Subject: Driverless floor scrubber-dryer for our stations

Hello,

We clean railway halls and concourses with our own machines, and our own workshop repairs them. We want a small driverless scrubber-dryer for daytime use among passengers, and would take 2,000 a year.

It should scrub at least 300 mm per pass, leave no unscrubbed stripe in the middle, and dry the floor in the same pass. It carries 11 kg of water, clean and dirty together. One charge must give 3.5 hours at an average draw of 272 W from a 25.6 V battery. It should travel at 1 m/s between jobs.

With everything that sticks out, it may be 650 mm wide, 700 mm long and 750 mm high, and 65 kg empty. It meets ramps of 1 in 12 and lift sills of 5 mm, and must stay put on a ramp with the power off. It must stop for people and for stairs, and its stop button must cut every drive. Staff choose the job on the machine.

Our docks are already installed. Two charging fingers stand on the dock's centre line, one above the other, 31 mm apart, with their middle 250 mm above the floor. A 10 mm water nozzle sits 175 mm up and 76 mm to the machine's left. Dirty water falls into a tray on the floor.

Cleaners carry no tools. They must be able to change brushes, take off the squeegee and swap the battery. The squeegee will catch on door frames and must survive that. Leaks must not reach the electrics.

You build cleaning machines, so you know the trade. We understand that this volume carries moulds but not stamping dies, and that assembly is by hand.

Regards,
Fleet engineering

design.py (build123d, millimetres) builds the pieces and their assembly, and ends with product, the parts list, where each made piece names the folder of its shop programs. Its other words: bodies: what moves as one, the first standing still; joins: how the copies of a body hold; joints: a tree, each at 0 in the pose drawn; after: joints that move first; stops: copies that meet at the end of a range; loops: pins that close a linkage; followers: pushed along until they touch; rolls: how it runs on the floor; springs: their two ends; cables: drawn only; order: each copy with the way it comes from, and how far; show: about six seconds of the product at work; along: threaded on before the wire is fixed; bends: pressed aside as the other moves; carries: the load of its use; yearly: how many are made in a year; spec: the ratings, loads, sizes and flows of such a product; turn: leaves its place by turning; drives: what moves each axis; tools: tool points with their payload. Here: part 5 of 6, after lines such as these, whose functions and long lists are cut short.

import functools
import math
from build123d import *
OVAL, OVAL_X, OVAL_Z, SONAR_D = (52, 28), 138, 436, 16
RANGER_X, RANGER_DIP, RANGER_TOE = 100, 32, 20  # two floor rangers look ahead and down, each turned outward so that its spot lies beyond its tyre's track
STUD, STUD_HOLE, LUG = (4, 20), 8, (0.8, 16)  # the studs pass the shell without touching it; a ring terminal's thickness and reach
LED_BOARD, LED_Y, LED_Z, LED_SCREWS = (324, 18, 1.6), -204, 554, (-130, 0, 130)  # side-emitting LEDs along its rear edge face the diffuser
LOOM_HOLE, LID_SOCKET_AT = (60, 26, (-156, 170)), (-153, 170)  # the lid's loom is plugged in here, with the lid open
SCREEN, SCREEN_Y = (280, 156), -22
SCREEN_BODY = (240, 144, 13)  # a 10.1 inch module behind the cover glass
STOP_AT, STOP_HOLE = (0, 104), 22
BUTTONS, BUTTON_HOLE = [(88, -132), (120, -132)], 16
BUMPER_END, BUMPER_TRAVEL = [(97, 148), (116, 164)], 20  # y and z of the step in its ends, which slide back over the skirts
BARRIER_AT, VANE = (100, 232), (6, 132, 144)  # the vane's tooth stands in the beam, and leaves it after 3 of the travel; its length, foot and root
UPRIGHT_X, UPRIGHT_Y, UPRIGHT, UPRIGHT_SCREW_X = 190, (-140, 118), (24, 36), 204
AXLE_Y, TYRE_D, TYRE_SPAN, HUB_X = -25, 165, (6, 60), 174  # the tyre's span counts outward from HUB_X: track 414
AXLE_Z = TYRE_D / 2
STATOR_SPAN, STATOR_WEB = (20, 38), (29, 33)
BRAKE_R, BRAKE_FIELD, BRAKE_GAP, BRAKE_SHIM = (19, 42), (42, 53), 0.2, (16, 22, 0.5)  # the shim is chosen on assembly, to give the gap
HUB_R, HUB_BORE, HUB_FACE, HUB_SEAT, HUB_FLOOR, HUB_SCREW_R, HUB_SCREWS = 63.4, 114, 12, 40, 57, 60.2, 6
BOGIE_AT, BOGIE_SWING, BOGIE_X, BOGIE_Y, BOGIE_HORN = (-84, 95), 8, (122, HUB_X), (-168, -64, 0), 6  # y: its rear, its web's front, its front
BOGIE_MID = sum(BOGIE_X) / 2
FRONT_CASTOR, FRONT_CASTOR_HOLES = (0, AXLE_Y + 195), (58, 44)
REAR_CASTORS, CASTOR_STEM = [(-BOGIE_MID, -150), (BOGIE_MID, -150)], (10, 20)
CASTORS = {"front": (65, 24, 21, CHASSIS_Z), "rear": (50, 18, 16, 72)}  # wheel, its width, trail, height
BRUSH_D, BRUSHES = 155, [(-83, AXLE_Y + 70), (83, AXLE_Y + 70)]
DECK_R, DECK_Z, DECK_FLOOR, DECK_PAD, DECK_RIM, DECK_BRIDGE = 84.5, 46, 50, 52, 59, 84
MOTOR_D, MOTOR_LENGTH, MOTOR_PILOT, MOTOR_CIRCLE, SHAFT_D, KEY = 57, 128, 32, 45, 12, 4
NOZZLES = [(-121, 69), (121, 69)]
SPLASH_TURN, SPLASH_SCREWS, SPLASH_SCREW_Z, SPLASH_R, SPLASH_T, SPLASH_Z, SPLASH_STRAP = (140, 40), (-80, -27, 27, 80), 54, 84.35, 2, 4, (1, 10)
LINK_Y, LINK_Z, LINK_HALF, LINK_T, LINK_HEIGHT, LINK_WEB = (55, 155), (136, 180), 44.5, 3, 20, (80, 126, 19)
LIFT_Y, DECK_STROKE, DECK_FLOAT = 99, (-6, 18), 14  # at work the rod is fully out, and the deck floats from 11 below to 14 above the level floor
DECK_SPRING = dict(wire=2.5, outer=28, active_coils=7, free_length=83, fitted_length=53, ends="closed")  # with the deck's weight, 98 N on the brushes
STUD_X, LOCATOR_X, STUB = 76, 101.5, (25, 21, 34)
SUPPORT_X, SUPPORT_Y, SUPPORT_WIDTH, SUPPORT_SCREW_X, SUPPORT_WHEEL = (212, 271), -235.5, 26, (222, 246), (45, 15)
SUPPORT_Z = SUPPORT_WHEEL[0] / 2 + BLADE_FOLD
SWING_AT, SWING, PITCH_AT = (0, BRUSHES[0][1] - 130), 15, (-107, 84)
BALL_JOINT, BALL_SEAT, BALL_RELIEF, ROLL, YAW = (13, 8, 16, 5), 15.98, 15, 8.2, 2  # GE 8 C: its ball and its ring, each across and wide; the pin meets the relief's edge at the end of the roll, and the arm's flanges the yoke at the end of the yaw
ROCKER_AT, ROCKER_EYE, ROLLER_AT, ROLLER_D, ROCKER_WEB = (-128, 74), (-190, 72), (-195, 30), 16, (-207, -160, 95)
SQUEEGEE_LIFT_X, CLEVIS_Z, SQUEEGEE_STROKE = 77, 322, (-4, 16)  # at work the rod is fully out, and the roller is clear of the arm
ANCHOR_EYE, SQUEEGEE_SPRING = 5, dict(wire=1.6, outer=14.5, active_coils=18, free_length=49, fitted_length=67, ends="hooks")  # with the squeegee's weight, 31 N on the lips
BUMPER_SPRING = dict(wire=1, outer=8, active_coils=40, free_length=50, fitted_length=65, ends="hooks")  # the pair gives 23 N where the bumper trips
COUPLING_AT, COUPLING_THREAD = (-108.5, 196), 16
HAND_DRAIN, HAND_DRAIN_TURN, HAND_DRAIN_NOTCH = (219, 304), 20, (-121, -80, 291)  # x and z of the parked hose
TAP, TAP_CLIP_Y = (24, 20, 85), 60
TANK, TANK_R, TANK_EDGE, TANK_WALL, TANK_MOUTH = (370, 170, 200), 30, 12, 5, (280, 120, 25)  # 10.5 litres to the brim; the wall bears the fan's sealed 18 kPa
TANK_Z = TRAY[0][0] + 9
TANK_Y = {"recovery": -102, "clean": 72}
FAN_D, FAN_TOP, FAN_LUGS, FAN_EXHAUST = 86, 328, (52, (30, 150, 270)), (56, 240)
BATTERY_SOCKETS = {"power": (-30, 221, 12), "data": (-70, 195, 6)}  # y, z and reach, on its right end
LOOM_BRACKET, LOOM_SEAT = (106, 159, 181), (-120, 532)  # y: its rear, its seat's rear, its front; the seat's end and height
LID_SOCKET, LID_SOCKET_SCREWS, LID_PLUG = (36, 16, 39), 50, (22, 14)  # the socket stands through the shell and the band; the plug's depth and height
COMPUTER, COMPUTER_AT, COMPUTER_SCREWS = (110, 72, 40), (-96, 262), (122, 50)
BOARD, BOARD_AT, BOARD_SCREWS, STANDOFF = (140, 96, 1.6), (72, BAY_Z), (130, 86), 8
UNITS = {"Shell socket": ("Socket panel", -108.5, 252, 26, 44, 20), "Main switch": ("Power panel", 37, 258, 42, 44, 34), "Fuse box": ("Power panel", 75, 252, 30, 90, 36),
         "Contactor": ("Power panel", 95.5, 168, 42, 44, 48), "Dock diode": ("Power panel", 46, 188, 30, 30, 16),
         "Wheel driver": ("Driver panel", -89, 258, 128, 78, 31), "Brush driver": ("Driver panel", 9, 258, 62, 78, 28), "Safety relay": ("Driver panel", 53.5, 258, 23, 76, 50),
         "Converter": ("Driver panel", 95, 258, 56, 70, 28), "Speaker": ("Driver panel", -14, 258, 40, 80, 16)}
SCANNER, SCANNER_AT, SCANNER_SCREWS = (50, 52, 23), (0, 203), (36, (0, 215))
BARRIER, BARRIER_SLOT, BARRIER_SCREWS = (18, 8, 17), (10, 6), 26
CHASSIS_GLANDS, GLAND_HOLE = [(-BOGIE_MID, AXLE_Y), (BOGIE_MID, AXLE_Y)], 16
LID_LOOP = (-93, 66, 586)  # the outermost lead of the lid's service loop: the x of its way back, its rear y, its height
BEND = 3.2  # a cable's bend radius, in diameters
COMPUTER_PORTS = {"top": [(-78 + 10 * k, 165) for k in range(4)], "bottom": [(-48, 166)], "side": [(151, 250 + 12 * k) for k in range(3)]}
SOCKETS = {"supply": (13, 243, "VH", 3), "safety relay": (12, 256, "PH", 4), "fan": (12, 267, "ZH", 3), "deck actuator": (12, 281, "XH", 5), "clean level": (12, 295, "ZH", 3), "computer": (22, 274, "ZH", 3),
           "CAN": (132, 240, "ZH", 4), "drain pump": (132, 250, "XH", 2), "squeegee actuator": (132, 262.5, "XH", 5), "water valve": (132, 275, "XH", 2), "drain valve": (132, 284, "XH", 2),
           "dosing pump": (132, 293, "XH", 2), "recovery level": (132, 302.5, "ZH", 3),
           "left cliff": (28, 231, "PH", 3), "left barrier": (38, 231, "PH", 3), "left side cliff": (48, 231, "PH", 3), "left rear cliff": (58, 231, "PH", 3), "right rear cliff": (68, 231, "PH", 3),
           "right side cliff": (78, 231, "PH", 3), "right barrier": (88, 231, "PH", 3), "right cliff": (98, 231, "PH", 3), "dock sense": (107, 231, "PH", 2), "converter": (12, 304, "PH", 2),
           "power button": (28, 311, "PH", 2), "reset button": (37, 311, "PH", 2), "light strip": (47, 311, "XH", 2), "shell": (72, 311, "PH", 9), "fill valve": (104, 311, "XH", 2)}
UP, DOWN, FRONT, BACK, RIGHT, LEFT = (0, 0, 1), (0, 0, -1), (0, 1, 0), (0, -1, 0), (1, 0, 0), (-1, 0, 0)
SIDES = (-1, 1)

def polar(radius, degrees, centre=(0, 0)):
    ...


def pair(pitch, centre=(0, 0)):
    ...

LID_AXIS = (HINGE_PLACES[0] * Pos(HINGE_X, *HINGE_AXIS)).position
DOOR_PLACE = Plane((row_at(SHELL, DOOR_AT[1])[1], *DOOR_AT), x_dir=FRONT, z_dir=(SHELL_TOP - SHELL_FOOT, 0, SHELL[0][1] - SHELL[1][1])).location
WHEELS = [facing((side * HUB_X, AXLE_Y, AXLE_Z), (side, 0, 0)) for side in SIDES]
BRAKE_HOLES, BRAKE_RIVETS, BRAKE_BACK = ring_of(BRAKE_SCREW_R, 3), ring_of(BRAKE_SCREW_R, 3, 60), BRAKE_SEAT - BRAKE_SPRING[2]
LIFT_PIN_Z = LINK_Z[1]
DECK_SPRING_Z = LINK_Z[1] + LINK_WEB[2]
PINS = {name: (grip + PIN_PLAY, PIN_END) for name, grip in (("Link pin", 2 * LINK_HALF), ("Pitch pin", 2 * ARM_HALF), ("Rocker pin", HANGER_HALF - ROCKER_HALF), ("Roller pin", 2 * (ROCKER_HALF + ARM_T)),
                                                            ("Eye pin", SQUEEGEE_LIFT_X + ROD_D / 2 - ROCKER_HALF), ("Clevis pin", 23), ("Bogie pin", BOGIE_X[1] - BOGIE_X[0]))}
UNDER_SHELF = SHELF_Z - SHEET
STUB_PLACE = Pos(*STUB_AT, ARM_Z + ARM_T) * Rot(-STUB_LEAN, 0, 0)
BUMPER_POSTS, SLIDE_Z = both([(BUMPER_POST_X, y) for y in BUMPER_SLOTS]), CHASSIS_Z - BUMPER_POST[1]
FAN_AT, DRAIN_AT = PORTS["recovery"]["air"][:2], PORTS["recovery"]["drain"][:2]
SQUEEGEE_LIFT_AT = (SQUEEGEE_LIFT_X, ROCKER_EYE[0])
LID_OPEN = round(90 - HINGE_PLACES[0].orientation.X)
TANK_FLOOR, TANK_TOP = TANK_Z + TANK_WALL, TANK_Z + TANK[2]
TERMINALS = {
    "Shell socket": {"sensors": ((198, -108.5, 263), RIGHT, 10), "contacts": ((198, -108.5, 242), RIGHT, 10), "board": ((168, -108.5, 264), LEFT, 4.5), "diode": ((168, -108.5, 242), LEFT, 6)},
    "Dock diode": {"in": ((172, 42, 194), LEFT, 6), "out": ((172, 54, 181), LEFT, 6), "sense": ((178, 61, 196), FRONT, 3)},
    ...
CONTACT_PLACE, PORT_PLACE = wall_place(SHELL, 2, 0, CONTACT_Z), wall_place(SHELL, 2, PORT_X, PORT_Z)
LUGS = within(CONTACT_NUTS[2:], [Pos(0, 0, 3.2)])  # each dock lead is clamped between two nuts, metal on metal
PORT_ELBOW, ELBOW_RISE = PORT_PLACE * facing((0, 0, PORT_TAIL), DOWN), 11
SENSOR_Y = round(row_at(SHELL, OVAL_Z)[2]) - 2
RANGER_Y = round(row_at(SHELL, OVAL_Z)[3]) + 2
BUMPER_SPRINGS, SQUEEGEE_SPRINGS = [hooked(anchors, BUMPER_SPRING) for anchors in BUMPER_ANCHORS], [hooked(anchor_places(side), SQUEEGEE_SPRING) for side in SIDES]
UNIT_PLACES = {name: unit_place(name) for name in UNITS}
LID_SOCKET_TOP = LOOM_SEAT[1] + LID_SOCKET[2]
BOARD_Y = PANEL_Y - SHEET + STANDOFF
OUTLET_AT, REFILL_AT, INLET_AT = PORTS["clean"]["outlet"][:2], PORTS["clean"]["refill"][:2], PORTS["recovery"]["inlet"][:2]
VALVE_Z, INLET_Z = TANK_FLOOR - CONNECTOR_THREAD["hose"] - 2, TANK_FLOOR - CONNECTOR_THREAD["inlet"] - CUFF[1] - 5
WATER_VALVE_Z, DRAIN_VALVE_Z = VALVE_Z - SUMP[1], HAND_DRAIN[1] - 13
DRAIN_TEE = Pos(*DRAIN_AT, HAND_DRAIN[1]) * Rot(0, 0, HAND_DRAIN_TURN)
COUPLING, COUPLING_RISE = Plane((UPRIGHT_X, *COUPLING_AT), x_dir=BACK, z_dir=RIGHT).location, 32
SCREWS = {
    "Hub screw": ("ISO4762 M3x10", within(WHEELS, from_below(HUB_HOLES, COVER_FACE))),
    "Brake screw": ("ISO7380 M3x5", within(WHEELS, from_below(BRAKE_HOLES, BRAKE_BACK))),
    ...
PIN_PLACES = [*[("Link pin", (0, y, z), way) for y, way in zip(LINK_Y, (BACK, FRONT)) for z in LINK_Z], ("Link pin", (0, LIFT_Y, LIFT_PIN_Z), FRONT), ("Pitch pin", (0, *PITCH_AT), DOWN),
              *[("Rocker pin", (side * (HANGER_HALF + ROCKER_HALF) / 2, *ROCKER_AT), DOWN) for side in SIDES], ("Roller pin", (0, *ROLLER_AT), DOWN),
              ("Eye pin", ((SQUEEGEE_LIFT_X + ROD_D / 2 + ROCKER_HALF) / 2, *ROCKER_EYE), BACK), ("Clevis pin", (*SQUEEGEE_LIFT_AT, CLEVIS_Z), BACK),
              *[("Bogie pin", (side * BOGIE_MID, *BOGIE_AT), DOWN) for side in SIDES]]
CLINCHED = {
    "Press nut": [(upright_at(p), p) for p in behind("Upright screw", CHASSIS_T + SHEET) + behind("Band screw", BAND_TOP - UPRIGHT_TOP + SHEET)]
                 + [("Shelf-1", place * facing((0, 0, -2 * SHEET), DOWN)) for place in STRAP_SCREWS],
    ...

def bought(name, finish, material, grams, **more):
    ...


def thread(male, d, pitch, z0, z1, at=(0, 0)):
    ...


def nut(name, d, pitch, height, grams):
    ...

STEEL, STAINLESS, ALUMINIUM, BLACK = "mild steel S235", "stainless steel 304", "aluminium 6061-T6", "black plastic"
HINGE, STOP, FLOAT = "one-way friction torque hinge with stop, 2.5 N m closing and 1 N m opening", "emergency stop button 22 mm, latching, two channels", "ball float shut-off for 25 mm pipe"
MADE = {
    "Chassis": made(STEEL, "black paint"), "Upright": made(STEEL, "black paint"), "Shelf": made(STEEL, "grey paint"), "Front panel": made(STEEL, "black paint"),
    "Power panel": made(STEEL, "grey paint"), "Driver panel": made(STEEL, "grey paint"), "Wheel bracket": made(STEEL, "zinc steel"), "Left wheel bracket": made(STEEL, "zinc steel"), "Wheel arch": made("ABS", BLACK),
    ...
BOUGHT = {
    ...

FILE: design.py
    "Converter": bought("DC converter 24 V to 12 V 8 A, with a remote input that keeps it off while low or open", "aluminium", ALUMINIUM, 190), "Speaker": bought("boxed loudspeaker 40x80 mm 8 ohm 3 W", BLACK, "ABS", 40),
    "Computer": bought("fanless computer 12 V 20 W with inertial unit, Wi-Fi and 4G", "dark grey paint", ALUMINIUM, 480), "Standoff": {"bought": "STANDOFF M3x8"},
    "Panel grommet": bought("oval grommet 80x20", "black rubber", "rubber EPDM", 4), "Chassis grommet": bought("grommet 16 mm", "black rubber", "rubber EPDM", 1),
    "Loom grommet": bought("oval grommet 60x26 with a raised collar", "black rubber", "rubber EPDM", 5),
    "Scanner": bought("laser scanner 12 V 4 W, 270 degrees, 10 m", BLACK, "PC", 150, threads=[thread(False, 4, 0.7, 0, 8, p) for p in pair(SCANNER_SCREWS[0], (0, SCANNER_SCREWS[1][1] - SCANNER_AT[1]))]),
    "Cliff sensor": bought("infrared cliff sensor 5 V", BLACK, "ABS", 6), "Light barrier": bought("fork light barrier 10 mm, 5 to 24 V", BLACK, "PC", 3),
    "Ultrasonic sensor": bought("sealed ultrasonic range sensor 16 mm, 5 V", "dark grey plastic", "ABS", 9), "Beacon receiver": bought("infrared dock beacon receiver 8 mm, 5 V", BLACK, "PC", 1),
    "Contact stud": {"bought": "STUD M4x20"}, "Contact nut": {"bought": "ISO4032 M4"}, "Contact washer": {"bought": "ISO7089 M4"}, "Terminal washer": {"bought": "DIN137 M4"},
    "Ring terminal": bought("crimp ring terminal M4 for 2.5 mm2", "nickel", "copper", 1.5), "Port nut": {"bought": "ISO4035 M16x1.5"}, "Lid foot": {"bought": "FOOT 10x3"},
    "Hinge leaf": bought(HINGE, "black paint", STAINLESS, 60), "Hinge flap": bought(HINGE, "black paint", STAINLESS, 62),
    "Flap spacer": bought("spacer 4.5x8x20", "aluminium", ALUMINIUM, 2), "Screen": bought("touch screen 10.1 inch 12 V 8 W with a 280x156 cover glass", "#bfe6ee plastic", "glass", 520),
    "Stop button": bought(STOP, BLACK, "PA6", 35, threads=[thread(True, STOP_HOLE, 1, 0, -14)]), "Stop knob": bought(STOP, "#d9909c plastic", "PA6", 6), "Stop button nut": nut("panel nut M22x1", STOP_HOLE, 1, 6, 2),
    "Push button": bought("sealed push button 16 mm, 24 V", BLACK, "PA6", 9, threads=[thread(True, BUTTON_HOLE, 1, 0, -12)]), "Push button nut": nut("panel nut M16x1", BUTTON_HOLE, 1, 4, 1),
    "Docking camera": bought("USB camera module 5 V 1 W", BLACK, "ABS", 14), "Depth camera": bought("USB stereo depth camera 5 V 2 W", "dark grey paint", ALUMINIUM, 45), "Dome camera": bought("USB fisheye dome camera 5 V 1 W", "#141c26 plastic", "PC", 20),
    **{name: {"bought": code, **({"finish": "stainless steel"} if name in ("Locating screw", "Squeegee stud") else {})} for name, (code, _) in SCREWS.items()},
}


def copies(name, *numbers):
    return [f"{name}-{k}" for k in numbers]


def span(name, count, first=1):
    return copies(name, *range(first, first + count))


def all_screws(*names):
    return [copy for name in names for copy in span(name, len(SCREWS[name][1]))]


def pin_set(name, number=1):
    """A pin and its two clips."""
    k = [k for k, place in enumerate(PIN_PLACES) if place[0] == name][number - 1]
    return [f"{name}-{number}", *span("Clip", 2, 2 * k + 1)]


def way_of(place):
    return [round(v, 4) + 0 for v in Plane(place).z_dir]


def put(names, way=None, travel=60, **more):
    return {"put": [names] if isinstance(names, str) else names, **({"from": list(way), "travel": travel} if way else {}), **more}


def driven_in(name, count=None, first=1):
    """Steps for screws, each along its own axis."""
    code, places = SCREWS[name]
    steps = {}
    for k in range(first, first + (count or len(places))):
        steps.setdefault(tuple(way_of(places[k - 1])), []).append(f"{name}-{k}")
    return [put(names, way, float(code.split("x")[1]) + 4) for way, names in steps.items()]


def pinned(name, number=1, way=RIGHT, **path):
    pin, *clips = pin_set(name, number)
    side = [place[2] for place in PIN_PLACES if place[0] == name][number - 1]
    return [put(pin, **path) if path else put(pin, way, PINS[name][0] + 12), put(clips, side, 14)]


def group(name, steps, way, travel):
    return [{"group": name, "steps": steps}, put("@" + name, way, travel)]


def clinched(sheet):
    """Steps for a sheet and the nuts that are pressed into it."""
    steps = {}
    for name, nuts in CLINCHED.items():
        for k, (host, place) in enumerate(nuts, 1):
            if host == sheet:
                steps.setdefault(tuple(way_of(place)), []).append(f"{name}-{k}")
    return [put(sheet), *[put(names, way, 8) for way, names in steps.items()]]


BOGIES = {1: "Left wheel bracket-1", 2: "Wheel bracket-1"}

def bogie(k):
    back = (3 - 2 * k, 0, 0)
    return group(f"bogie {k}", [put(BOGIES[k]), put(f"Bogie bush-{2 * k - 1}", RIGHT, 10), put(f"Bogie bush-{2 * k}", LEFT, 10), put(f"Bogie block-{k}", UP, 35), *pinned("Bogie pin", k, back),
                                put([f"Rear castor stem-{k}", f"Rear castor fork-{k}", f"Rear castor wheel-{k}"], DOWN, 30), put(f"Castor nut-{k}", UP, 35)], back, 90)


def hub_motor(k):
    out, back = (2 * k - 3, 0, 0), (3 - 2 * k, 0, 0)
    cover = [put(f"Hub cover-{k}"), put([f"Cover bearing inner ring-{k}", f"Cover bearing outer ring-{k}"], out, 15), put(f"Hub seal-{k}", back, 10), put(f"Encoder ring-{k}", out, 15)]
    shell = [put(f"Hub shell-{k}"), put([f"Brake spring-{k}", f"Brake armature-{k}"], back, 50), *driven_in("Brake screw", 3, 3 * k - 2), put(f"Wheel magnet ring-{k}", back, 35), put(f"Tyre-{k}", out, 60)]
    return group(f"hub motor {k}", [put(f"Wheel axle-{k}"), put(f"Lead bush-{k}", back, 10), *group(f"hub cover {k}", cover, out, 60), put(f"Wheel stator-{k}", out, 50), put(f"Brake shim-{k}", out, 25), put(f"Brake field-{k}", out, 25),
                                    put([f"Shell bearing inner ring-{k}", f"Shell bearing outer ring-{k}"], out, 12), *group(f"hub shell {k}", shell, out, 60), *driven_in("Hub screw", HUB_SCREWS, HUB_SCREWS * (k - 1) + 1),
                                    *bogie(k), *driven_in("Axle screw", 4, 4 * k - 3)], DOWN, 60)


def brush_drive(k):
    hub = [put(f"Brush hub-{k}"), put(span("Drive pin", 3, 3 * k - 2), DOWN, 15), put(span("Brush magnet", 3, 3 * k - 2), DOWN, 12)]
    return [*group(f"brush motor {k}", [put([f"Brush motor-{k}", f"Brush shaft-{k}"]), put(f"Key-{k}", RIGHT, 8)], UP, 180), *driven_in("Motor screw", 4, 4 * k - 3), *group(f"brush hub {k}", hub, DOWN, 30)]


def support(k):
    out, back = (2 * k - 3, 0, 0), (3 - 2 * k, 0, 0)
    return group(f"support {k}", [put(f"Support bracket-{k}"), put(f"Support wheel-{k}", out, 30), put(f"Support axle-{k}", out, 30), put(f"Support nut-{k}", back, 10)], out, 70)


def equipped(panel, *more):
    steps = clinched(panel + "-1")
    for k, (name, place) in enumerate(UNIT_PLACES.items()):
        if UNITS[name][0] == panel:
            steps += [put(name + "-1", way_of(place), 40), *driven_in("Unit screw", 2, 2 * k + 1)]
    return group(panel.lower(), [*steps, *more], UP, 350)


SQUEEGEE_MOUNT = [
    put("Pivot post-1", DOWN), *driven_in("Pivot screw"), put("Rocker hanger-1", DOWN, 90), *driven_in("Hanger screw"), put("Rocker-1", DOWN, 90), *pinned("Rocker pin", 1, LEFT), *pinned("Rocker pin", 2),
    put("Spring anchor-1", RIGHT, 10), put("Spring anchor-3", LEFT, 10),
    *group("yoke", [put("Yoke-1"), put("Yoke bush-1", DOWN, 16), put("Yoke bush-2", UP, 16), put(["Joint ring-1", "Joint ball-1"], RIGHT, 35)], DOWN, 90), put("Yoke washer-1", DOWN), *driven_in("Yoke screw"),
    *group("arm", [put("Squeegee arm-1"), put("Hose stub-1", UP, 10), put("Spring anchor-2", LEFT, 10), put("Spring anchor-4", RIGHT, 10)], DOWN, 90), *pinned("Pitch pin"), put("Roller-1", DOWN), *pinned("Roller pin"), put(span("Squeegee spring", 2), DOWN)]
RUNNING_GEAR = [
    *hub_motor(1), *hub_motor(2), *driven_in("Wheel bolt"), put(["Front castor plate-1", "Front castor fork-1", "Front castor wheel-1"], DOWN), *driven_in("Front castor screw"),
    put(copies("Spring anchor", 5, 7), DOWN, 10), put(span("Bumper post", 4), DOWN, 20), *group("bumper slide", [put("Bumper slide-1"), put(copies("Spring anchor", 6, 8), UP, 10)], DOWN, 110),
    put(span("Bumper washer", 4), DOWN, 10), *driven_in("Bumper screw"), put("Bumper spring-1", LEFT, 30), put("Bumper spring-2", RIGHT, 30)]
DECK_STEPS = [
    put("Link bracket-1", UP), put(span("Link bracket washer", 4), UP, 10), *driven_in("Link bracket screw"),
    *group("deck", [put("Deck-1"), put(span("Deck post", 2), UP), *driven_in("Deck post screw"), put(span("Nozzle", 2), UP, 20),
                    *[put(f"{name}-{k}", (*polar(1, SPLASH_TURN[k - 1]), 0), 100) for k in (1, 2) for name in ("Splash skirt", "Splash strap")], *driven_in("Splash screw")], DOWN, 200),
    *[step for k in (1, 2) for step in group(f"link {k}", [put(f"Deck link-{k}"), put(span("Link bush", 2, 4 * k - 3), RIGHT, 10), put(span("Link bush", 2, 4 * k - 1), LEFT, 10)], UP, 80)],
    *[step for k in (1, 2, 3, 4) for step in pinned("Link pin", k)], *brush_drive(1), *brush_drive(2), put(span("Brush hub washer", 2), DOWN, 25), *driven_in("Brush hub screw")]
FRAME_STEPS = [
    put(span("Chassis grommet", 2), UP, 15), put(span("Battery post", 4), UP, 15), put("Battery tray-1", UP, 80), *driven_in("Tray screw"), put("Battery pad-1", RIGHT, 30),
    put(span("Wheel arch", 2), UP), *driven_in("Arch screw"), put("Drain pump-1", UP), *driven_in("Drain pump screw"), put("Drain hose-1", UP, 20), put("Drain spout-1", DOWN, 80),
    put("Drain valve-1", UP, 20), put("Drain tee-1", UP, 20), put(span("Cliff sensor", 4, 3), UP, 20), *driven_in("Cliff screw", 8, 5),
    *[step for k in range(1, 5) for step in group(f"upright {k}", clinched(f"Upright-{k}"), UP, 60)], *driven_in("Upright screw"),
    *equipped("Driver panel"), *equipped("Socket panel", put("Refill coupling-1", RIGHT, 30), put("Coupling nut-1", LEFT, 25)), *equipped("Power panel", put("Tap clip-1", RIGHT, 20), *driven_in("Clip screw")), *driven_in("Panel screw")]
SHELF_STEPS = [
    *clinched("Shelf-1"), put("Dosing pump-1", DOWN, 80), *driven_in("Dosing pump screw"), put(span("Fan isolator", 3), DOWN, 30), put("Fan-1", DOWN, 30), *driven_in("Fan screw"), put("Exhaust silencer-1", DOWN, 25),
    put(["Deck actuator-1", "Deck actuator rod-1", "Deck actuator eye-1"], DOWN, 30), *driven_in("Actuator screw"), put("Deck spring-1", DOWN, 90),
    put("Clevis-1", DOWN, 30), *driven_in("Clevis screw"), put(["Squeegee actuator-1", "Squeegee actuator rod-1"], DOWN), *pinned("Clevis pin")]
RECOVERY_STEPS = [
    put("Recovery tank-1"), put(copies("Well nut", 1, 2, 5, 6), UP, 20), put(["Pipe connector-1", "Inlet connector-1", "Drain connector-1", "Recovery level sensor-1"], UP, 260),
    put([*span("Pipe connector nut", 3), "Level sensor nut-1"], DOWN, 60), put(span("Standpipe", 2), UP, 210), put(["Float cage-1", "Float ball-1"], UP, 140), put("Filter bag-1", UP, 60)]
CLEAN_STEPS = [
    put("Clean tank-1"), put([*copies("Well nut", 3, 4, 7, 8), "Breather-1"], UP, 20), put([*span("Hose connector", 2), "Clean level sensor-1"], UP, 260),
    put([*span("Hose connector nut", 2), "Level sensor nut-2"], DOWN, 50), put(["Strainer-1", "Check valve-1"], UP, 220)]
TANK_STEPS = [
    put("Fan seal-1", UP, 30), put("Tank mat-1", UP, 200), put("Drip tray-1", UP, 220), put("Tray hose-1", DOWN, 240), *group("recovery tank", RECOVERY_STEPS, UP, 240), *group("clean tank", CLEAN_STEPS, UP, 240),
    *[step for k in range(1, 5) for step in group(f"tank bracket {k}", clinched(f"Tank bracket-{k}"), UP, 60)], *driven_in("Tank screw"), *driven_in("Tank bracket screw"),
    put(["Water valve-1", "Fill valve-1", "Hose cuff-2"], DOWN, 25), put("Hose cuff-1", way_of(STUB_PLACE), 22), put("Drain tap-1", BACK, 55),
    *[step for k in (1, 2) for step in group(f"tank cover {k}", [put(f"Tank cover-{k}"), put(f"Tank gasket-{k}", DOWN, 20)], UP, 25)], put(span("Thumb screw", 4), UP, 20)]
FRONT_STEPS = [
    *group("front panel", [*clinched("Front panel-1"), put(span("Standoff", 4), BACK, 15), put(span("Panel grommet", 2), FRONT, 15), put("Computer-1", FRONT, 20), *driven_in("Computer screw"),
                           put("Controller board-1", FRONT, 20), *driven_in("Board screw")], FRONT, 110), *driven_in("Front panel screw"),
    put("Scanner-1", FRONT), *driven_in("Scanner screw"), put(span("Cliff sensor", 2), FRONT, 50), *driven_in("Cliff screw", 4), put(span("Light barrier", 2), UP, 20), *driven_in("Barrier screw"),
    *group("loom bracket", [*clinched("Loom bracket-1"), put("Lid socket-1", UP, 20), *driven_in("Lid socket screw")], FRONT, 90), *driven_in("Loom bracket screw"),
    put("Electronics cover-1", FRONT, 80), *driven_in("Cover screw")]
OUTWARD = way_of(CONTACT_PLACE)
INWARD = [-v for v in OUTWARD]
SHELL_STEPS = [
    put("Shell-1"), put(copies("Hinge plate", 3, 4), BACK, 20), put(span("Sensor bezel", 2) + ["Beacon receiver-1"], FRONT, 20), put(span("Ultrasonic sensor", 2), FRONT, 15),
    put(copies("Sensor bezel", 3, 4), BACK, 20), put(span("Floor ranger", 2), BACK, 25), put(copies("Well nut", 9, 10), way_of(DOOR_PLACE), 20), put("Insulator-1", OUTWARD, 10),
    *[step for k in (1, 2) for step in group(f"contact {k}", [put(f"Contact-{k}"), put(copies("Contact stud", k, k + 2), OUTWARD, 20)], OUTWARD, 20)],
    *[put(names, INWARD, 20) for names in ("Insulator-2", span("Contact washer", 4), span("Contact nut", 4), span("Ring terminal", 2), span("Terminal washer", 2), copies("Contact nut", 5, 6))],
    put("Refill port-1", OUTWARD, 35), put("Port nut-1", INWARD, 30), put("Port elbow-1", INWARD, 15)]
BAND_STEPS = [put("Band-1"), put("Diffuser-1", BACK, 15), put("LED board-1", DOWN), *driven_in("LED board screw"), put(span("Hinge plate", 2), DOWN, 75), put([*span("Lid foot", 2), "Loom grommet-1"], UP, 10)]
POD_STEPS = [put("Pod cover-1"), put("Pod front window-1", FRONT, 10), put("Pod rear window-1", BACK, 10), put("Dome camera-1", UP, 15), put("Depth camera-1", DOWN, 35), *driven_in("Depth camera screw"), put("Pod base-1", DOWN, 35), *driven_in("Pod screw")]
LID_STEPS = [
    put("Top frame-1"), put("Inset-1", UP, 10), put("Screen-1", UP, 20), put(["Stop button-1", "Stop knob-1"], UP, 45), put(span("Push button", 2), UP, 30), put(["Stop button nut-1", *span("Push button nut", 2)], DOWN, 45),
    put("Rear window-1", UP, 25), put("Docking camera-1", DOWN, 35), *driven_in("Camera screw"), *group("pod", POD_STEPS, UP, 35), *driven_in("Pod foot screw"),
    put(span("Flap spacer", 4), DOWN, 30), *[put([f"Hinge leaf-{k}", f"Hinge flap-{k}"], DOWN, 20) for k in (1, 2)], *driven_in("Flap screw"), *driven_in("Spacer screw")]
SQUEEGEE_STEPS = [
    put("Carrier-1"), put(span("End plug", 2), DOWN, 20), put("Rear blade-1", BACK), put("Rear strap-1", BACK), put("Front blade-1", FRONT), put("Front strap-1", FRONT), *driven_in("Blade screw"),
    *support(1), *support(2), *driven_in("Support screw"),
    *driven_in("Locating screw"), *driven_in("Squeegee stud"), put(span("Knurled nut", 2), UP, 25)]


def hinge(name, on, moves, at, axis=RIGHT, **more):
    return {"name": name, "type": "hinge", "on": on, "moves": moves, "at": list(at), "axis": list(axis), **more}


def slide(name, on, moves, at, axis, travel, **more):
    return {"name": name, "type": "slide", "on": on, "moves": moves, "at": list(at), "axis": list(axis), "range": list(travel), **more}


def castor(name, kind, at, number, on="frame"):
    d, _, trail, height = CASTORS[kind]
    bodies = {name + " fork": [f"{kind.title()} castor fork-{number}"], name + " wheel": [f"{kind.title()} castor wheel-{number}"]}
    return bodies, [hinge(name + " swivel", on, name + " fork", (*at, height - 13), UP), hinge(name + " roll", name + " fork", name + " wheel", (at[0], at[1] - trail, d / 2), LEFT)]


HANDS = ((1, "left", -1), (2, "right", 1))
CASTOR_SETS = [castor("front castor", "front", FRONT_CASTOR, 1), *[castor(hand + " castor", "rear", REAR_CASTORS[k - 1], k, hand + " bogie") for k, hand, _ in HANDS]]
BODIES = {
    "frame": ["Chassis-1"],
    **{hand + " bogie": [BOGIES[k], *span("Bogie bush", 2, 2 * k - 1), *span("Axle screw", 4, 4 * k - 3),
                         *[f"{name}-{k}" for name in ("Wheel axle", "Lead bush", "Wheel stator", "Brake shim", "Brake field", "Cover bearing inner ring", "Shell bearing inner ring", "Rear castor stem", "Castor nut")]] for k, hand, _ in HANDS},
    **{hand + " wheel": [f"{name}-{k}" for name in ("Hub shell", "Hub cover", "Tyre", "Wheel magnet ring", "Brake spring", "Cover bearing outer ring", "Shell bearing outer ring", "Hub seal", "Encoder ring")]
       + span("Hub screw", HUB_SCREWS, HUB_SCREWS * (k - 1) + 1) + span("Brake screw", 3, 3 * k - 2) for k, hand, _ in HANDS},
    **{hand + " armature": [f"Brake armature-{k}"] for k, hand, _ in HANDS},
    **{name: members for bodies, _ in CASTOR_SETS for name, members in bodies.items()},
    "deck rod": ["Deck actuator rod-1"], "deck eye": ["Deck actuator eye-1", *pin_set("Link pin", 5)], "lower link": ["Deck link-1", *span("Link bush", 4)], "upper link": ["Deck link-2", *span("Link bush", 4, 5)],
    "deck": ["Deck-1", *[c for name in ("Deck post", "Brush motor", "Nozzle", "Splash skirt", "Splash strap") for c in span(name, 2)], *all_screws("Deck post screw", "Motor screw", "Splash screw"), *pin_set("Link pin", 1), *pin_set("Link pin", 2)],
    **{hand + " brush": [f"{name}-{k}" for name in ("Brush shaft", "Key", "Brush hub", "Brush", "Brush plate", "Brush hub washer", "Brush hub screw")] + span("Drive pin", 3, 3 * k - 2) + span("Brush magnet", 3, 3 * k - 2) for k, hand, _ in HANDS},
    "yoke": ["Yoke-1", *span("Yoke bush", 2), "Joint ring-1"],
    "squeegee": ["Squeegee arm-1", "Joint ball-1", *pin_set("Pitch pin"), "Hose stub-1", "Hose cuff-1", "Carrier-1", "Rear blade-1", "Front blade-1", "Rear strap-1", "Front strap-1", *copies("Spring anchor", 2, 4), *all_screws("Blade screw", "Support screw", "Locating screw"),
                 *[c for name in ("End plug", "Squeegee stud", "Knurled nut", "Support bracket", "Support axle", "Support nut") for c in span(name, 2)]],
    **{hand + " support wheel": [f"Support wheel-{k}"] for k, hand, _ in HANDS},
    "rocker": ["Rocker-1", "Roller-1", *pin_set("Roller pin"), *pin_set("Eye pin")], "squeegee actuator": ["Squeegee actuator-1"], "squeegee rod": ["Squeegee actuator rod-1"],
    "bumper": ["Bumper-1", "Bumper slide-1", *span("Knurled screw", 2), *copies("Spring anchor", 6, 8)],
    "lid": [*[name + "-1" for name in ("Top frame", "Inset", "Screen", "Stop button", "Stop knob", "Stop button nut", "Rear window", "Docking camera", "Pod base", "Pod cover", "Pod front window", "Pod rear window", "Depth camera", "Dome camera")],
            *span("Push button", 2), *span("Push button nut", 2), *span("Hinge flap", 2), *span("Flap spacer", 4), *all_screws("Flap screw", "Spacer screw", "Camera screw", "Depth camera screw", "Pod foot screw", "Pod screw")],
}
JOINS = [
    *[[f"{a}-{k}", f"{b}-{k}", how] for k in (1, 2) for a, b, how in (
        ("Wheel stator", "Wheel axle", "glue"), ("Lead bush", "Wheel axle", "press"), ("Cover bearing inner ring", "Wheel axle", "press"), ("Shell bearing inner ring", "Wheel axle", "press"), ("Cover bearing outer ring", "Hub cover", "press"),
        ("Shell bearing outer ring", "Hub shell", "press"), ("Hub seal", "Hub cover", "press"), ("Encoder ring", "Hub cover", "glue"), ("Wheel magnet ring", "Hub shell", "glue"), ("Tyre", "Hub shell", "glue"),
        ("Brake field", "Wheel axle", "glue"), ("Ultrasonic sensor", "Sensor bezel", "glue"))],  # each hub's cover is bedded in sealant, and its axle's bore is potted round the lead; neither is drawn
    *[[f"Link bush-{k}", f"Deck link-{(k + 3) // 4}", "press"] for k in range(1, 9)], *[[c, "Yoke-1", "press"] for c in (*span("Yoke bush", 2), "Joint ring-1")],
    *[[f"Bogie bush-{k}", BOGIES[(k + 1) // 2], "press"] for k in range(1, 5)], *[[f"Floor ranger-{k}", f"Sensor bezel-{k + 2}", "glue"] for k in (1, 2)],
    *[[f"{name}-{k}", f"Brush hub-{(k + 2) // 3}", how] for k in range(1, 7) for name, how in (("Drive pin", "press"), ("Brush magnet", "glue"))], *[[f"Brush plate-{(k + 2) // 3}", f"Brush magnet-{k}", "magnet"] for k in range(1, 7)],
    ["Hose stub-1", "Squeegee arm-1", "weld"],  # TIG, all round
    *[[c, "Carrier-1", "glue"] for c in span("End plug", 2)],
    *[[c, host, "crimp"] for host, numbers in (("Recovery tank-1", (1, 2, 5, 6)), ("Clean tank-1", (3, 4, 7, 8)), ("Shell-1", (9, 10))) for c in copies("Well nut", *numbers)],
    ["Standpipe-1", "Pipe connector-1", "glue"], ["Standpipe-2", "Inlet connector-1", "glue"], ["Float cage-1", "Standpipe-1", "glue"], ["Filter bag-1", "Standpipe-2", "glue"], ["Breather-1", "Clean tank-1", "snap"],
    ["Drain tap-1", "Tap clip-1", "clamp"], ["Loom grommet-1", "Band-1", "snap"], *[[f"Tank gasket-{k}", f"Tank cover-{k}", "glue"] for k in (1, 2)], ["Battery pad-1", "Battery tray-1", "glue"],  # the gaskets and the pad are self-adhesive
    # These push on and pull off by hand: fittings hold by their collets or O-rings, and rubber by the spigots' barbs. None of those is drawn
    *[[a, b, "press"] for a, b in (("Check valve-1", "Hose connector-1"), ("Fill valve-1", "Hose connector-1"), ("Strainer-1", "Hose connector-2"), ("Water valve-1", "Hose connector-2"),
                                   ("Drain tee-1", "Drain connector-1"), ("Drain valve-1", "Drain tee-1"), ("Drain hose-1", "Drain valve-1"), ("Tray hose-1", "Drip tray-1"),
                                   ("Drain hose-1", "Drain pump-1"), ("Drain spout-1", "Drain pump-1"), ("Exhaust silencer-1", "Fan-1"), ("Hose cuff-1", "Hose stub-1"), ("Hose cuff-2", "Inlet connector-1"), ("Lid plug-1", "Lid socket-1"))],
    *[[f"{name}-{k}", host, "press"] for name, nuts in CLINCHED.items() for k, (host, _) in enumerate(nuts, 1)],
    *[[c, "Front panel-1", "press"] for c in span("Standoff", 4)], *[[c, "Front panel-1", "snap"] for c in span("Panel grommet", 2)], *[[c, "Chassis-1", "snap"] for c in span("Chassis grommet", 2)],
    *[[f"Contact stud-{k}", f"Contact-{2 - k % 2}", "press"] for k in range(1, 5)], *[[c, "Shell-1", "glue"] for c in (*span("Sensor bezel", 4), "Beacon receiver-1", *copies("Hinge plate", 3, 4))],
    *[[c, "Band-1", "glue"] for c in ("Diffuser-1", *span("Hinge plate", 2), *span("Lid foot", 2))], *[[name + "-1", "Top frame-1", "glue"] for name in ("Inset", "Screen", "Rear window")],
    *[[name + "-1", "Pod cover-1", "glue"] for name in ("Pod front window", "Pod rear window", "Dome camera")],
]

# ---------------------------------------------------------------- cables and hoses
def cable(d, *corners, finish="black rubber"):
    """A cable along straight runs, rounded at its corners. A corner lies on the frame, or names its body last."""
    bodies, points = [c[3] if len(c) > 3 else "frame" for c in corners], [Vector(*c[:3]) for c in corners]
    ways = [(b - a).normalized() for a, b in zip(points, points[1:])]
    through = [(bodies[0], points[0], ways[0])]
    for body, point, u, v in zip(bodies[1:], points[1:], ways, ways[1:]):
        reach = BEND * d * math.tan(math.radians(u.get_angle(v) / 2))
        through += [(body, point - u * reach, u), (body, point + v * reach, v)] if reach > 0.1 else [(body, point, u)]
    through.append((bodies[-1], points[-1], ways[-1]))
    return {"d": d, "finish": finish, "through": [[body, [round(v, 1) for v in point], [round(v, 3) for v in way]] for body, point, way in through]}


def out_of(unit, terminal, run):
    point, way, _ = TERMINALS[unit][terminal]
    return [point, tuple(Vector(point) + Vector(way) * run)]


def into(unit, terminal, run):
    return out_of(unit, terminal, run)[::-1]


def plugged(name, y=178):
    x, z = SOCKETS[name][:2]
    return [(x, BOARD_Y + BOARD[2], z), (x, y, z)]


def through_slot(name, lane, y):
    """From a socket at the board's side back through the front panel."""
    z = SOCKETS[name][1]
    return [*plugged(name, 172), (lane, 172, z), (lane, y, z)]


def rising(name, y, z=375, aside=0):
    return [(x + aside, y, z) for x, y, z in (*plugged(name, y), (SOCKETS[name][0], y, z))]


def from_computer(k):
    x, y = COMPUTER_PORTS["top"][k]
    return [(x, y, COMPUTER_AT[1] + COMPUTER[1] / 2 - 3), (x, y, 326), (x, 180, 346), (x, 180, 385)]


def to_the_lid_socket(k):
    """The k-th lead from the left, up to the socket's underside."""
    x, y = LID_SOCKET_AT[0] + (-13.5, -8.5, -5, -1.5, 2, 5, 7.5, 9.5, 11.5, 13.5, 13.5)[k], LID_SOCKET_AT[1] + (-3 if k == 10 else 2)
    return [(x, y, 450 + 6 * k), (x, y, LOOM_SEAT[1])]


def from_the_lid_plug(lane):
    """Out of the plug's back, round a loop over the tank's cover that pays out as the lid opens, and along behind the hinge's flap."""
    x, z, (back_x, back_y, high) = LID_SOCKET_AT[0] - 13 + lane, LID_SOCKET_TOP + 8, LID_LOOP
    loop = [(x, back_y + lane), (back_x - lane, back_y + lane), (back_x - lane, 114 + lane)]
    return [(x, LID_SOCKET_AT[1] + LID_SOCKET[1] / 2 - LID_PLUG[0], z), (x, 145, z), *[(*corner, high, "lid") for corner in loop]]


def into_pod(lane, x):
    return [*from_the_lid_plug(lane), (x, 114 + lane, 574, "lid"), (x, 189, 574, "lid"), (x, 189, 596, "lid")]


def in_hub(k, r, z):
    """A corner inside a hub motor, on its bogie."""
    return (*(WHEELS[k - 1] * Pos(r, 0, z)).position, HANDS[k - 1][1] + " bogie")


def to_hub(k):
    return [(*CHASSIS_GLANDS[k - 1], 152), in_hub(k, 0, BOGIE_MID - HUB_X), in_hub(k, 0, STATOR_SPAN[0] - 1)]


def to_the_plug(way, k):
    """From a sensor at the shell's rear (-1) or front (1), along its right wall and down behind the door's opening, to the k-th place in its plug."""
    (x, y, z), corner = TERMINALS["Shell socket"]["sensors"][0], [(190, -198), (216, -178)] if way < 0 else [(180, 195), (221, 148)]
    y, z, down = y + 3.2 * (k % 3 - 1), z + 3.2 * (k // 3 - 0.5), -138 - 4 * k if way < 0 else -146 + 4 * k
    return [*[(*p, OVAL_Z - 5 * k) for p in corner], (222, down, OVAL_Z - 10 - 5 * k), (219 + 3.2 * (k % 3), down, z), (219 + 3.2 * (k % 3), y, z), (x, y, z)]


def over_the_battery(lane, z, y):
    """From the front panel's right slot up to the shelf, and back along its underside, to which it is tied."""
    return [(lane, 108, z), (lane, 108, UNDER_SHELF - 4), (lane, y, UNDER_SHELF - 4)]


def under_the_bumper(name, lane, foot):
    return [*plugged(name, lane), (SOCKETS[name][0], lane, 207), (foot[0], lane, 205 if foot[0] < 0 else 180), foot]


RED, GREY, BLUE = "#a8231c rubber", "grey rubber", "#6fb3e0 plastic"
PORT_X_END, MOTOR_TOP = COMPUTER_AT[0] + COMPUTER[0] / 2 - 3, DECK_PAD + MOTOR_LENGTH + 5
FAN_SIDE = polar(FAN_D / 2 - 8, 135, FAN_AT)
LUG_ENDS = [tuple((place * Pos(LUG[1], 0, 2.6)).position) for place in LUGS]
LANE = -151.5  # the leads that pass the battery on the left
ELBOW_END, COUPLING_END, HOSE_START, HOSE_BEND = (tuple(place.position) for place in (PORT_ELBOW * Pos(20, 0, ELBOW_RISE), COUPLING * Pos(20, 0, COUPLING_RISE), STUB_PLACE * Pos(0, 0, STUB[2]), STUB_PLACE * Pos(0, 0, 71)))
TEE_START, TEE_BEND = (tuple((DRAIN_TEE * Pos(run, 0)).position) for run in (18, (HAND_DRAIN[0] - DRAIN_AT[0]) / math.cos(math.radians(HAND_DRAIN_TURN))))
BATTERY_PLUGS = {name: (UPRIGHT_X + reach, y, z) for name, (y, z, reach) in BATTERY_SOCKETS.items()}
CABLES = {
    "battery": cable(8, BATTERY_PLUGS["power"], (228, *BATTERY_PLUGS["power"][1:]), *into("Fuse box", "battery", 30), finish=RED),
    "battery data": cable(3.5, BATTERY_PLUGS["data"], (209, *BATTERY_PLUGS["data"][1:]), (209, -80, 168), *into("Wheel driver", "battery", 51), finish=GREY),
    "to the switch": cable(5, *out_of("Fuse box", "to switch", 22), *into("Main switch", "in", 39), finish=RED),
    "from the switch": cable(5, *out_of("Main switch", "out", 39), *into("Fuse box", "from switch", 22), finish=RED),
    "contactor": cable(6, *out_of("Fuse box", "contactor", 20), out_of("Contactor", "rails", 0)[0], finish=RED),
    "converter": cable(4, *out_of("Fuse box", "converter", 230), (-125, 76, 228), out_of("Converter", "in", 0)[0], finish=RED),
    "converter on": cable(3, *through_slot("converter", -14, 129), (-60, 130, 304), (-110, 130, 266), *into("Converter", "on", 20), finish=GREY),
    "contactor coil": cable(3, *out_of("Safety relay", "coil", 14), (-135, 130, 210), (-70, 130, 226), (120, 130, 226), (150, 100, 206), *into("Contactor", "coil", 16)),
    "brush driver": cable(7, *out_of("Fuse box", "drivers", 210), *into("Brush driver", "in", 45), finish=RED),
    "wheel driver": cable(7, *out_of("Brush driver", "out", 26), *into("Wheel driver", "in", 26), finish=RED),
    "fan supply": cable(5, *out_of("Fuse box", "fan", 200), (-108, 19, 262), (LANE, 19, 262), (LANE, -40, 240), (LANE, -95, 222), (*FAN_SIDE, 222), finish=RED),
    **{f"dock {pole}": cable(4, (x, y, z), (170, y, z), (222, -168, level), (222, UNITS["Shell socket"][1], level), (*TERMINALS["Shell socket"]["contacts"][0][:2], level), finish=colour)
       for pole, colour, side, (x, y, z) in zip(("minus", "plus"), ("black rubber", RED), SIDES, LUG_ENDS) for level in [TERMINALS["Shell socket"]["contacts"][0][2] + 2.2 * side]},
    "dock": cable(6, *out_of("Shell socket", "diode", 22), (148, -122, 200), (150, -122, 162), (148, 22, 162), *into("Dock diode", "in", 24), finish=RED),
    "charge": cable(6, *out_of("Dock diode", "out", 40), *into("Fuse box", "dock", 20), finish=RED),
    "dock sense": cable(3, *plugged("dock sense", 178), (163, 178, 245), (163, 124, 245), (180, 100, 245), (180, 98, 198), *into("Dock diode", "sense", 14), finish=GREY),
    "right wheel": cable(6, *out_of("Wheel driver", "right", 67), (BOGIE_MID, -104, 152), *to_hub(2)),
    "left wheel": cable(6, *out_of("Wheel driver", "left", 39), *to_hub(1)),
    **{f"{hand} {name}": cable(2, in_hub(k, 0, STATOR_SPAN[0] - 1), in_hub(k, 0, z), in_hub(k, r, z), in_hub(k, r, end))
       for k, hand, _ in HANDS for name, r, z, end in (("windings", 24, 25.5, STATOR_SPAN[0] - 1.9), ("brake", 22, 26.5, BRAKE_FIELD[0]))},
    "right brush": cable(5, *out_of("Brush driver", "right", 120), (*BRUSHES[1], 234, "deck"), (*BRUSHES[1], MOTOR_TOP, "deck")),
    "left brush": cable(5, *out_of("Brush driver", "left", 40), (*BRUSHES[0], 224, "deck"), (*BRUSHES[0], MOTOR_TOP, "deck")),
    "computer": cable(4, (PORT_X_END, *COMPUTER_PORTS["side"][0]), (-19, *COMPUTER_PORTS["side"][0]), (-19, 122, 250), (-110, 124, 250), *into("Converter", "out", 20), finish=RED),
    "speaker": cable(3, (PORT_X_END, *COMPUTER_PORTS["side"][1]), (-19, *COMPUTER_PORTS["side"][1]), (-19, 129, 262), (-40, 129, 262), (-60, 110, 258), (-80, 124, 205), (-150, 110, 184), (-200, 70, 190), (-200, -8, 190), (-200, -8, 218)),
    "computer link": cable(3, (PORT_X_END, *COMPUTER_PORTS["side"][2]), (-28, *COMPUTER_PORTS["side"][2]), (-24, 182, 274), (SOCKETS["computer"][0], 182, 274), plugged("computer")[0], finish=GREY),
    "scanner": cable(4, (-25, 192, 136), (-46, 192, 136), (-46, 172, 162), (-46, 172, 200), (*COMPUTER_PORTS["bottom"][0], 218), (*COMPUTER_PORTS["bottom"][0], COMPUTER_AT[1] - COMPUTER[1] / 2 + 3)),
    "board supply": cable(4.5, *through_slot("supply", -17, 112), (-36, 92, 240), (-20, 78, 238), out_of("Fuse box", "board", 0)[0], finish=RED),
    "safety relay": cable(3.5, *through_slot("safety relay", -12, 122), (-80, 90, 256), *into("Safety relay", "board", 26), finish=GREY),
    "fan speed": cable(3, *through_slot("fan", -12, 124), (-90, 80, 275), (-125, 40, 304), (LANE, 20, 304), (LANE, -80, 270), (LANE, -103, 250), (*FAN_SIDE, 245), finish=GREY),
    "deck actuator": cable(3.5, *through_slot("deck actuator", -12, 125), (22, 125, 281), (33, 115.2, 281)),
    "clean level": cable(3, *through_slot("clean level", -12, 125), (-65, 110, 295), (-65, 110, TANK_FLOOR - 23), finish=GREY),
    "CAN": cable(3.5, *through_slot("CAN", 157, 124), (-60, 124, 233), (-100, 60, 244), *into("Brush driver", "CAN", 50), finish=GREY),
    "drain pump": cable(3, *through_slot("drain pump", 157, 132), *over_the_battery(172, 250, -112), (122, -112, 325), (122, -100.5, 290), (122, -100.5, 185), (105, -104, 165), (105, -120, 165)),
    "squeegee actuator": cable(3.5, *through_slot("squeegee actuator", 157, 132), *over_the_battery(167, 262.5, -106), (70, -112, 333), (50, -112, 250), (39, -150, 250, "squeegee actuator"), (39, -173, 250, "squeegee actuator")),
    "water valve": cable(3, *through_slot("water valve", 157, 127), (105, 127, 275), (93, 110, 275), (93, 110, WATER_VALVE_Z - 39)),
    "fill valve": cable(3, *plugged("fill valve", 190), (-9, 190, 300), (-9, 122, 300), (-50, 122, 300), (-90, 126, 280), (-127, 112, 280), (-127, 112, VALVE_Z - 39)),
    "drain valve": cable(3, *through_slot("drain valve", 157, 132), *over_the_battery(162, 284, -101), (135, -103, 322), (135, -103, 270), (135, -123, 270)),
    "dosing pump": cable(3, *through_slot("dosing pump", 157, 130), (130, 90, 305), (130, 70, 305)),
    "recovery level": cable(3, *through_slot("recovery level", 157, 132), *over_the_battery(157, 302.5, -80), (100, -103, 334), (50, -106, 320), (50, -140, 320), (50, -140, TANK_FLOOR - 23), finish=GREY),
    **{hand + " cliff": cable(3, *under_the_bumper(hand + " cliff", 166, (side * 55, 166, 146)), (side * 160, 176, 131), (side * 160, 193, 131), finish=GREY) for _, hand, side in HANDS},
    **{hand + " side cliff": cable(3, *under_the_bumper(hand + " side cliff", 162, (side * 55, 162, 146)), (side * 232, 148, 133), (side * 232, 128, 133), finish=GREY) for _, hand, side in HANDS},
    **{hand + " rear cliff": cable(3, *under_the_bumper(hand + " rear cliff", 171, (side * 51, 163, 132)), (side * 54, 122, 132), (side * 168, 100, 133), (side * 168, -160, 133), (side * 180, -180, 131), (side * 201, -180, 131), finish=GREY) for _, hand, side in HANDS},
    **{hand + " barrier": cable(3, *under_the_bumper(hand + " barrier", 178, (side * 53, 178, 140)), (side * 93, 208, 131), (side * 93, BARRIER_AT[1] - BARRIER[1] / 2, 131), finish=GREY) for _, hand, side in HANDS},
    "shell": cable(4.5, *plugged("shell", 184), (163, 184, 272), (163, 128, 272), *over_the_battery(178, 272, -101), (150, -101, 318), *into("Shell socket", "board", 20), finish=GREY),
    **{name: cable(3, (x, y, OVAL_Z), (x, -198, OVAL_Z), *to_the_plug(-1, k), finish=GREY)
       for k, (name, x, y) in enumerate((("right sonar", OVAL_X, SENSOR_Y + 16), ("beacon", 0, SENSOR_Y + 13), ("left sonar", -OVAL_X, SENSOR_Y + 16)))},
    **{hand + " ranger": cable(3, (side * RANGER_X, RANGER_Y - 16, OVAL_Z), (side * RANGER_X, 195, OVAL_Z), *to_the_plug(1, 5 - k), finish=GREY) for k, hand, side in HANDS},
    "light strip": cable(3, *rising("light strip", 182), *to_the_lid_socket(10)),
    "band": cable(3, (LID_SOCKET_AT[0] - LID_SOCKET[0] / 2, LID_SOCKET_AT[1], 578), (-181, 170, 578), (-181, 170, 552), (-194, 150, 552), (-194, -175, 552), (-178, LED_Y + 3, 550.9), (-160, LED_Y + 3, 550.9)),
    **{name + " feed": cable(d, *from_computer(k), *to_the_lid_socket(k)) for k, (name, d) in enumerate((("screen", 5), ("docking camera", 3), ("depth camera", 3), ("dome camera", 3)))},
    **{f"stop feed {k + 1}": cable(2.5, *[(x, y + 5 * k - 2.5, z) for x, y, z in out_of("Safety relay", "stop", 33)], (-60, 86 + 5 * k, 285 + 3 * k), (-19, 122, 285 + 3 * k), (-19, 182 - 4 * k, 285 + 3 * k), (-19, 182 - 4 * k, 375),
                                   *to_the_lid_socket(4 + k), finish="yellow rubber") for k in range(2)},
    **{f"{name} feed {k + 1}": cable(1.6, *rising(name, 182, 375, 2 * k - 1), *to_the_lid_socket(first + k), finish=GREY) for name, first in (("power button", 6), ("reset button", 8)) for k in range(2)},
    "screen": cable(5, *from_the_lid_plug(0), (-60, 114, 588, "lid"), (-60, 75, 601, "lid"), (-60, SCREEN_Y + SCREEN_BODY[1] / 2, 601, "lid")),
    "docking camera": cable(3, *from_the_lid_plug(4.5), (-48, 118.5, 588, "lid"), (-48, -120, 588, "lid"), (-8, -160, 588, "lid"), (-8, -185, 588, "lid")),
    **{f"stop button {k + 1}": cable(2.5, *from_the_lid_plug(8 + 3 * k), (-42 + k, 122 + 3 * k, 581, "lid"), (-28 + k, 102 + 4 * k, 581, "lid"), (-10.8, 102 + 4 * k, 581, "lid"), finish="yellow rubber") for k in range(2)},
    **{f"{name} {k + 1}": cable(1.6, *from_the_lid_plug(lane + 2 * k), (x - 2 + 4 * k, 114 + lane + 2 * k, 590, "lid"), (x - 2 + 4 * k, y + 7.7, 591, "lid"), finish=GREY)
       for name, lane, (x, y) in zip(("power button", "reset button"), (14, 18), BUTTONS) for k in range(2)},
    "dome camera": cable(3, *into_pod(23, 0), (0, 215, 630.5, "lid"), (0, 229, 630.5, "lid")),
    "depth camera": cable(3, *into_pod(26.5, -6), (-6, 215, 610, "lid"), (-6, 243, 610, "lid")),
    "suction hose": cable(29, (*HOSE_START, "squeegee"), (*HOSE_BEND, "squeegee"), (*INLET_AT, 250), (*INLET_AT, INLET_Z), finish="dark grey rubber"),
    "hand drain hose": cable(21, TEE_START, TEE_BEND, (HAND_DRAIN[0], TAP[1], HAND_DRAIN[1]), finish="dark grey rubber"),  # a stretch hose: it pulls out through the door, over a bucket or a gully
    "port tube": cable(8, ELBOW_END, (165, *ELBOW_END[1:]), (COUPLING_END[0], -165, COUPLING_END[2]), COUPLING_END, finish=BLUE),
    "refill tube": cable(8, (UPRIGHT_X - 20, *COUPLING_AT), (LANE - 0.5, *COUPLING_AT), (LANE - 0.5, 70, COUPLING_AT[1]), (*REFILL_AT, 200), (*REFILL_AT, VALVE_Z - 52), finish=BLUE),
    "dosing tube": cable(8, (*OUTLET_AT, WATER_VALVE_Z - 52), (*OUTLET_AT, 249), (115, 58, 249), (115, 58, 281), finish=BLUE),
    "right nozzle": cable(8, (130, 40, 281), (130, 40, 235), (100, 90, 200), (*NOZZLES[1], 140, "deck"), (*NOZZLES[1], 71, "deck"), finish=BLUE),  # its bow gives the deck its full drop
    "left nozzle": cable(8, (100, 40, 281), (100, 40, 252), (-121, 50, 252), (*NOZZLES[0], 150, "deck"), (*NOZZLES[0], 71, "deck"), finish=BLUE),
}

product = {
    "name": "Autonomous floor scrubber-dryer",
    "yearly": 2000,

    "pieces": {name: {"folder": name.lower().replace(" ", "_"), **words} for name, words in MADE.items()} | BOUGHT,
    "bodies": BODIES,
    "joins": JOINS,
    "joints": [
        *[hinge(hand + " bogie", "frame", hand + " bogie", (side * BOGIE_MID, *BOGIE_AT), range=[-BOGIE_SWING, BOGIE_SWING]) for _, hand, side in HANDS],
        *[hinge(hand + " drive", hand + " bogie", hand + " wheel", (side * (HUB_X + sum(TYRE_SPAN) / 2), AXLE_Y, AXLE_Z), LEFT) for _, hand, side in HANDS],
        *[slide(hand + " brake", hand + " wheel", hand + " armature", (side * (HUB_X + BRAKE_BACK), AXLE_Y, AXLE_Z), (-side, 0, 0), (0, BRAKE_GAP)) for _, hand, side in HANDS],
        *[joint for _, joints in CASTOR_SETS for joint in joints],
        slide("deck lift", "frame", "deck rod", (0, LIFT_Y, 270), UP, DECK_STROKE), slide("deck float", "deck rod", "deck eye", (0, LIFT_Y, LIFT_PIN_Z), UP, (0, DECK_FLOAT)),
        hinge("upper link", "frame", "upper link", (0, LINK_Y[1], LINK_Z[1]), LEFT), hinge("lower link", "frame", "lower link", (0, LINK_Y[1], LINK_Z[0]), LEFT),
        hinge("deck level", "upper link", "deck", (0, LINK_Y[0], LINK_Z[1])),
        *[hinge(hand + " brush", "deck", hand + " brush", (*BRUSHES[k - 1], DECK_PAD), (0, 0, side)) for k, hand, side in HANDS],
        hinge("squeegee swing", "frame", "yoke", (*SWING_AT, PITCH_AT[1]), UP, range=[-SWING, SWING]),
        {"name": "squeegee ball", "type": "ball", "on": "yoke", "moves": "squeegee", "at": (0, *PITCH_AT), "axis": LEFT, "range": {"turn": [-3.5, 13.5], "lean": [-ROLL, ROLL], "tilt": [-YAW, YAW]},
         "after": {"squeegee lift": SQUEEGEE_STROKE[1]}},
        *[hinge(hand + " support roll", "squeegee", hand + " support wheel", (side * (SUPPORT_X[1] + 8), SUPPORT_Y, SUPPORT_Z), LEFT) for _, hand, side in HANDS],
        hinge("rocker", "frame", "rocker", (0, *ROCKER_AT), LEFT), hinge("actuator swing", "frame", "squeegee actuator", (*SQUEEGEE_LIFT_AT, CLEVIS_Z)),
        slide("squeegee lift", "squeegee actuator", "squeegee rod", (*SQUEEGEE_LIFT_AT, 160), UP, SQUEEGEE_STROKE),
        slide("bumper", "frame", "bumper", (0, BUMPER_POSTS[0][1], SLIDE_Z), BACK, (0, BUMPER_TRAVEL)),
        hinge("lid", "frame", "lid", LID_AXIS, LEFT, range=[0, LID_OPEN], holds_by=["Hinge leaf-1", "Hinge flap-1"]),
    ],
    "loops": [{"between": ["lower link", "deck"], "at": [0, LINK_Y[0], LINK_Z[0]], "axis": RIGHT}, {"between": ["squeegee rod", "rocker"], "at": [SQUEEGEE_LIFT_X, *ROCKER_EYE], "axis": RIGHT},
              {"between": ["upper link", "deck eye"], "type": "slot", "at": [0, LIFT_Y, LIFT_PIN_Z], "axis": RIGHT, "along": FRONT}],
    "followers": [{"joint": "deck float", "between": ["Deck actuator eye-1", "Deck actuator rod-1"], "toward": -1}, {"joint": "squeegee ball.turn", "between": ["Squeegee arm-1", "Roller-1"], "toward": -1}],
    "stops": [*[{"joint": "squeegee swing", "at": side * SWING, "between": ["Squeegee arm-1", "Rocker-1"]} for side in SIDES],
              *[{"joint": "squeegee ball.lean", "at": side * ROLL, "between": ["Pitch pin-1", "Yoke-1"]} for side in SIDES],
              *[{"joint": hand + " bogie", "at": side * BOGIE_SWING, "between": [BOGIES[k], "Chassis-1"]} for k, hand, _ in HANDS for side in SIDES],
              *[{"joint": hand + " brake", "at": at, "between": [f"Brake armature-{k}", f"Brake {name}-{k}"]} for k, hand, _ in HANDS for at, name in ((0, "spring"), (BRAKE_GAP, "field"))],
              *[{"joint": "bumper", "at": at, "between": ["Bumper slide-1", "Bumper post-1"]} for at in (0, BUMPER_TRAVEL)],
              {"joint": "lid", "at": 0, "between": ["Top frame-1", "Lid foot-1"]}, {"joint": "lid", "at": LID_OPEN, "between": ["Hinge flap-1", "Hinge leaf-1"]}],
    "bends": [[f"Brake spring-{k}", f"Brake armature-{k}"] for k in (1, 2)],
    "springs": [{"copy": "Deck spring-1", "from": ["upper link", [0, LIFT_Y, DECK_SPRING_Z]], "to": ["frame", [0, LIFT_Y, DECK_SPRING_Z + DECK_SPRING["fitted_length"]]]},
                *[{"copy": f"{name} spring-{k}", "from": ["frame", place.position], "to": [name.lower(), (place * Pos(0, 0, sizes["fitted_length"])).position]}
                  for name, places, sizes in (("Squeegee", SQUEEGEE_SPRINGS, SQUEEGEE_SPRING), ("Bumper", BUMPER_SPRINGS, BUMPER_SPRING)) for k, place in enumerate(places, 1)]],
    "drives": [*[{"joint": hand + " drive", "by": [f"Wheel stator-{k}", f"Wheel magnet ring-{k}"], "rated": 5, "peak": 12, "speed": 1080, "brake": True} for k, hand, _ in HANDS],
               *[{"joint": hand + " brush", "by": [f"Brush motor-{k}", f"Brush shaft-{k}"], "rated": 2.5, "peak": 6, "speed": 1200} for k, hand, _ in HANDS],
               {"joint": "deck lift", "by": ["Deck actuator-1", "Deck actuator rod-1"], "rated": 500, "peak": 600, "speed": 10, "brake": True},
               {"joint": "squeegee lift", "by": ["Squeegee actuator-1", "Squeegee actuator rod-1"], "rated": 500, "peak": 600, "speed": 10, "brake": True}],
    "rolls": {"along": FRONT, "wheels": [*[[hand + " drive", f"Tyre-{k}"] for k, hand, _ in HANDS], ["front castor roll", "Front castor wheel-1"],
                                         *[[hand + " castor roll", f"Rear castor wheel-{k}"] for k, hand, _ in HANDS]]},
    "tools": [{"on": "Clean tank-1", "at": [0, TANK_Y["clean"], TANK_Z + TANK[2] / 2], "payload_kg": 11}],
    "carries": [{"on": ["Clean tank-1"], "newtons": 110}, {"on": ["Recovery tank-1"], "newtons": 110}],
    # Rails. B: the battery, 25.6 V ("battery"), behind the 40 A fuse and the main switch ("to the switch", "from the switch"). M: B behind the contactor ("contactor": out and back), 33 A at the motors' ratings.
    #   12 V 8 A from the converter, on B ("converter"). 5 V 2 A and 3.3 V from the controller board, on B. Cables are named here as in CABLES.
    # The switch and all seven fuses are behind the service door: main 40 A, drivers 30 A, fan 15 A, converter 7.5 A, the board's M 7.5 A and its B 3 A, dock 20 A.
    # The dock's contacts charge B with 15 A ("dock plus", "dock minus", "dock") through an ideal diode and the dock fuse ("charge"), behind the main switch. The diode blocks the way back, so off the dock the contacts are dead;
    #   the board reads whether it conducts ("dock sense").
    # The "power button" sets a latch on the board, which the microcontroller holds, and lets go once the computer has halted. The latch feeds the board, the safety relay and the light strip,
    #   and turns the converter on ("converter on"): without it the contactor is open and nothing draws from B.
    # The battery reports its charge, current and temperature on CAN, through the wheel driver's second socket ("battery data"); the board also measures B.
    # A red supply lead has its return beside it, to the fuse box's minus bar; the two are drawn as one
    # Each lead into the lid is in two lengths: its "feed" ends in the lid socket, and the rest starts at the lid plug, as does the "band" lead to the LED board.
    # The leads from the lid plug lie in a service loop of about 80 mm. Those to the shell's plugs have one of 60 mm, and those to the bogies 15 mm of slack; these are drawn taut
    # On M: brush driver, 2 x 10 A peak ("brush driver"), to both brush motors with their Hall sensors ("left brush", "right brush"); looped on from it, with CAN, the wheel driver, 2 x 15 A peak ("wheel driver"),
    #   to both hub motors ("left wheel", "right wheel"): windings, Hall sensors and encoders ("left windings", "right windings") and brakes, 0.25 A each ("left brake", "right brake"); fan, 11 A ("fan supply"; "fan speed" from the board).
    # On M through the controller board, 6 A ("board supply": B, M and minus): two DRV8871 bridges, 2 A each, to the actuators and their Hall feedback ("deck actuator", "squeegee actuator");
    #   MOSFETs to "dosing pump" 0.35 A, "drain pump" 0.85 A, "water valve", "fill valve" and "drain valve" 0.2 A each. On the latch, a MOSFET to the "light strip", 0.1 A.
    # The board's inputs, on 5 V: "left cliff", "right cliff", "left side cliff", "right side cliff", "left rear cliff", "right rear cliff", "left barrier", "right barrier", "clean level", "recovery level", "reset button",
    #   and through one plug behind the door ("shell"): "left sonar", "right sonar", "beacon", "left ranger", "right ranger". It commands both drivers ("CAN") and talks to the computer ("computer link").
    # On 12 V: the computer, 3.5 A ("computer"), which feeds and reads "scanner", "screen", "docking camera", "depth camera" and "dome camera", and drives the "speaker".
    # Both channels of the "stop button", a pair of wires each ("stop feed"), go to the safety relay, which the board feeds and reads ("safety relay"); it drops the "contactor coil", which cuts M and so every drive.
    #   The actuators lock themselves, and in each wheel the brake's magnet draws the armature across its gap: 121 N at the floor holds the full robot on a ramp of 1 in 8.
    # Stopping, at 1.8 m/s2 on a wet floor after 50 ms: the rangers see a drop 820 ahead of the front castor and 25 outside each tyre, and the stop from the drives' 1.55 m/s takes 745. The controller keeps to 1.2 m/s,
    #   and to 0.15 m/s in reverse, along an edge or with anything near in the scanner's field: that stop takes 14, within the bumper's last 17, the front cliff sensors' lead of 51 and the side ones' of 140.
    "cables": list(CABLES.values()),
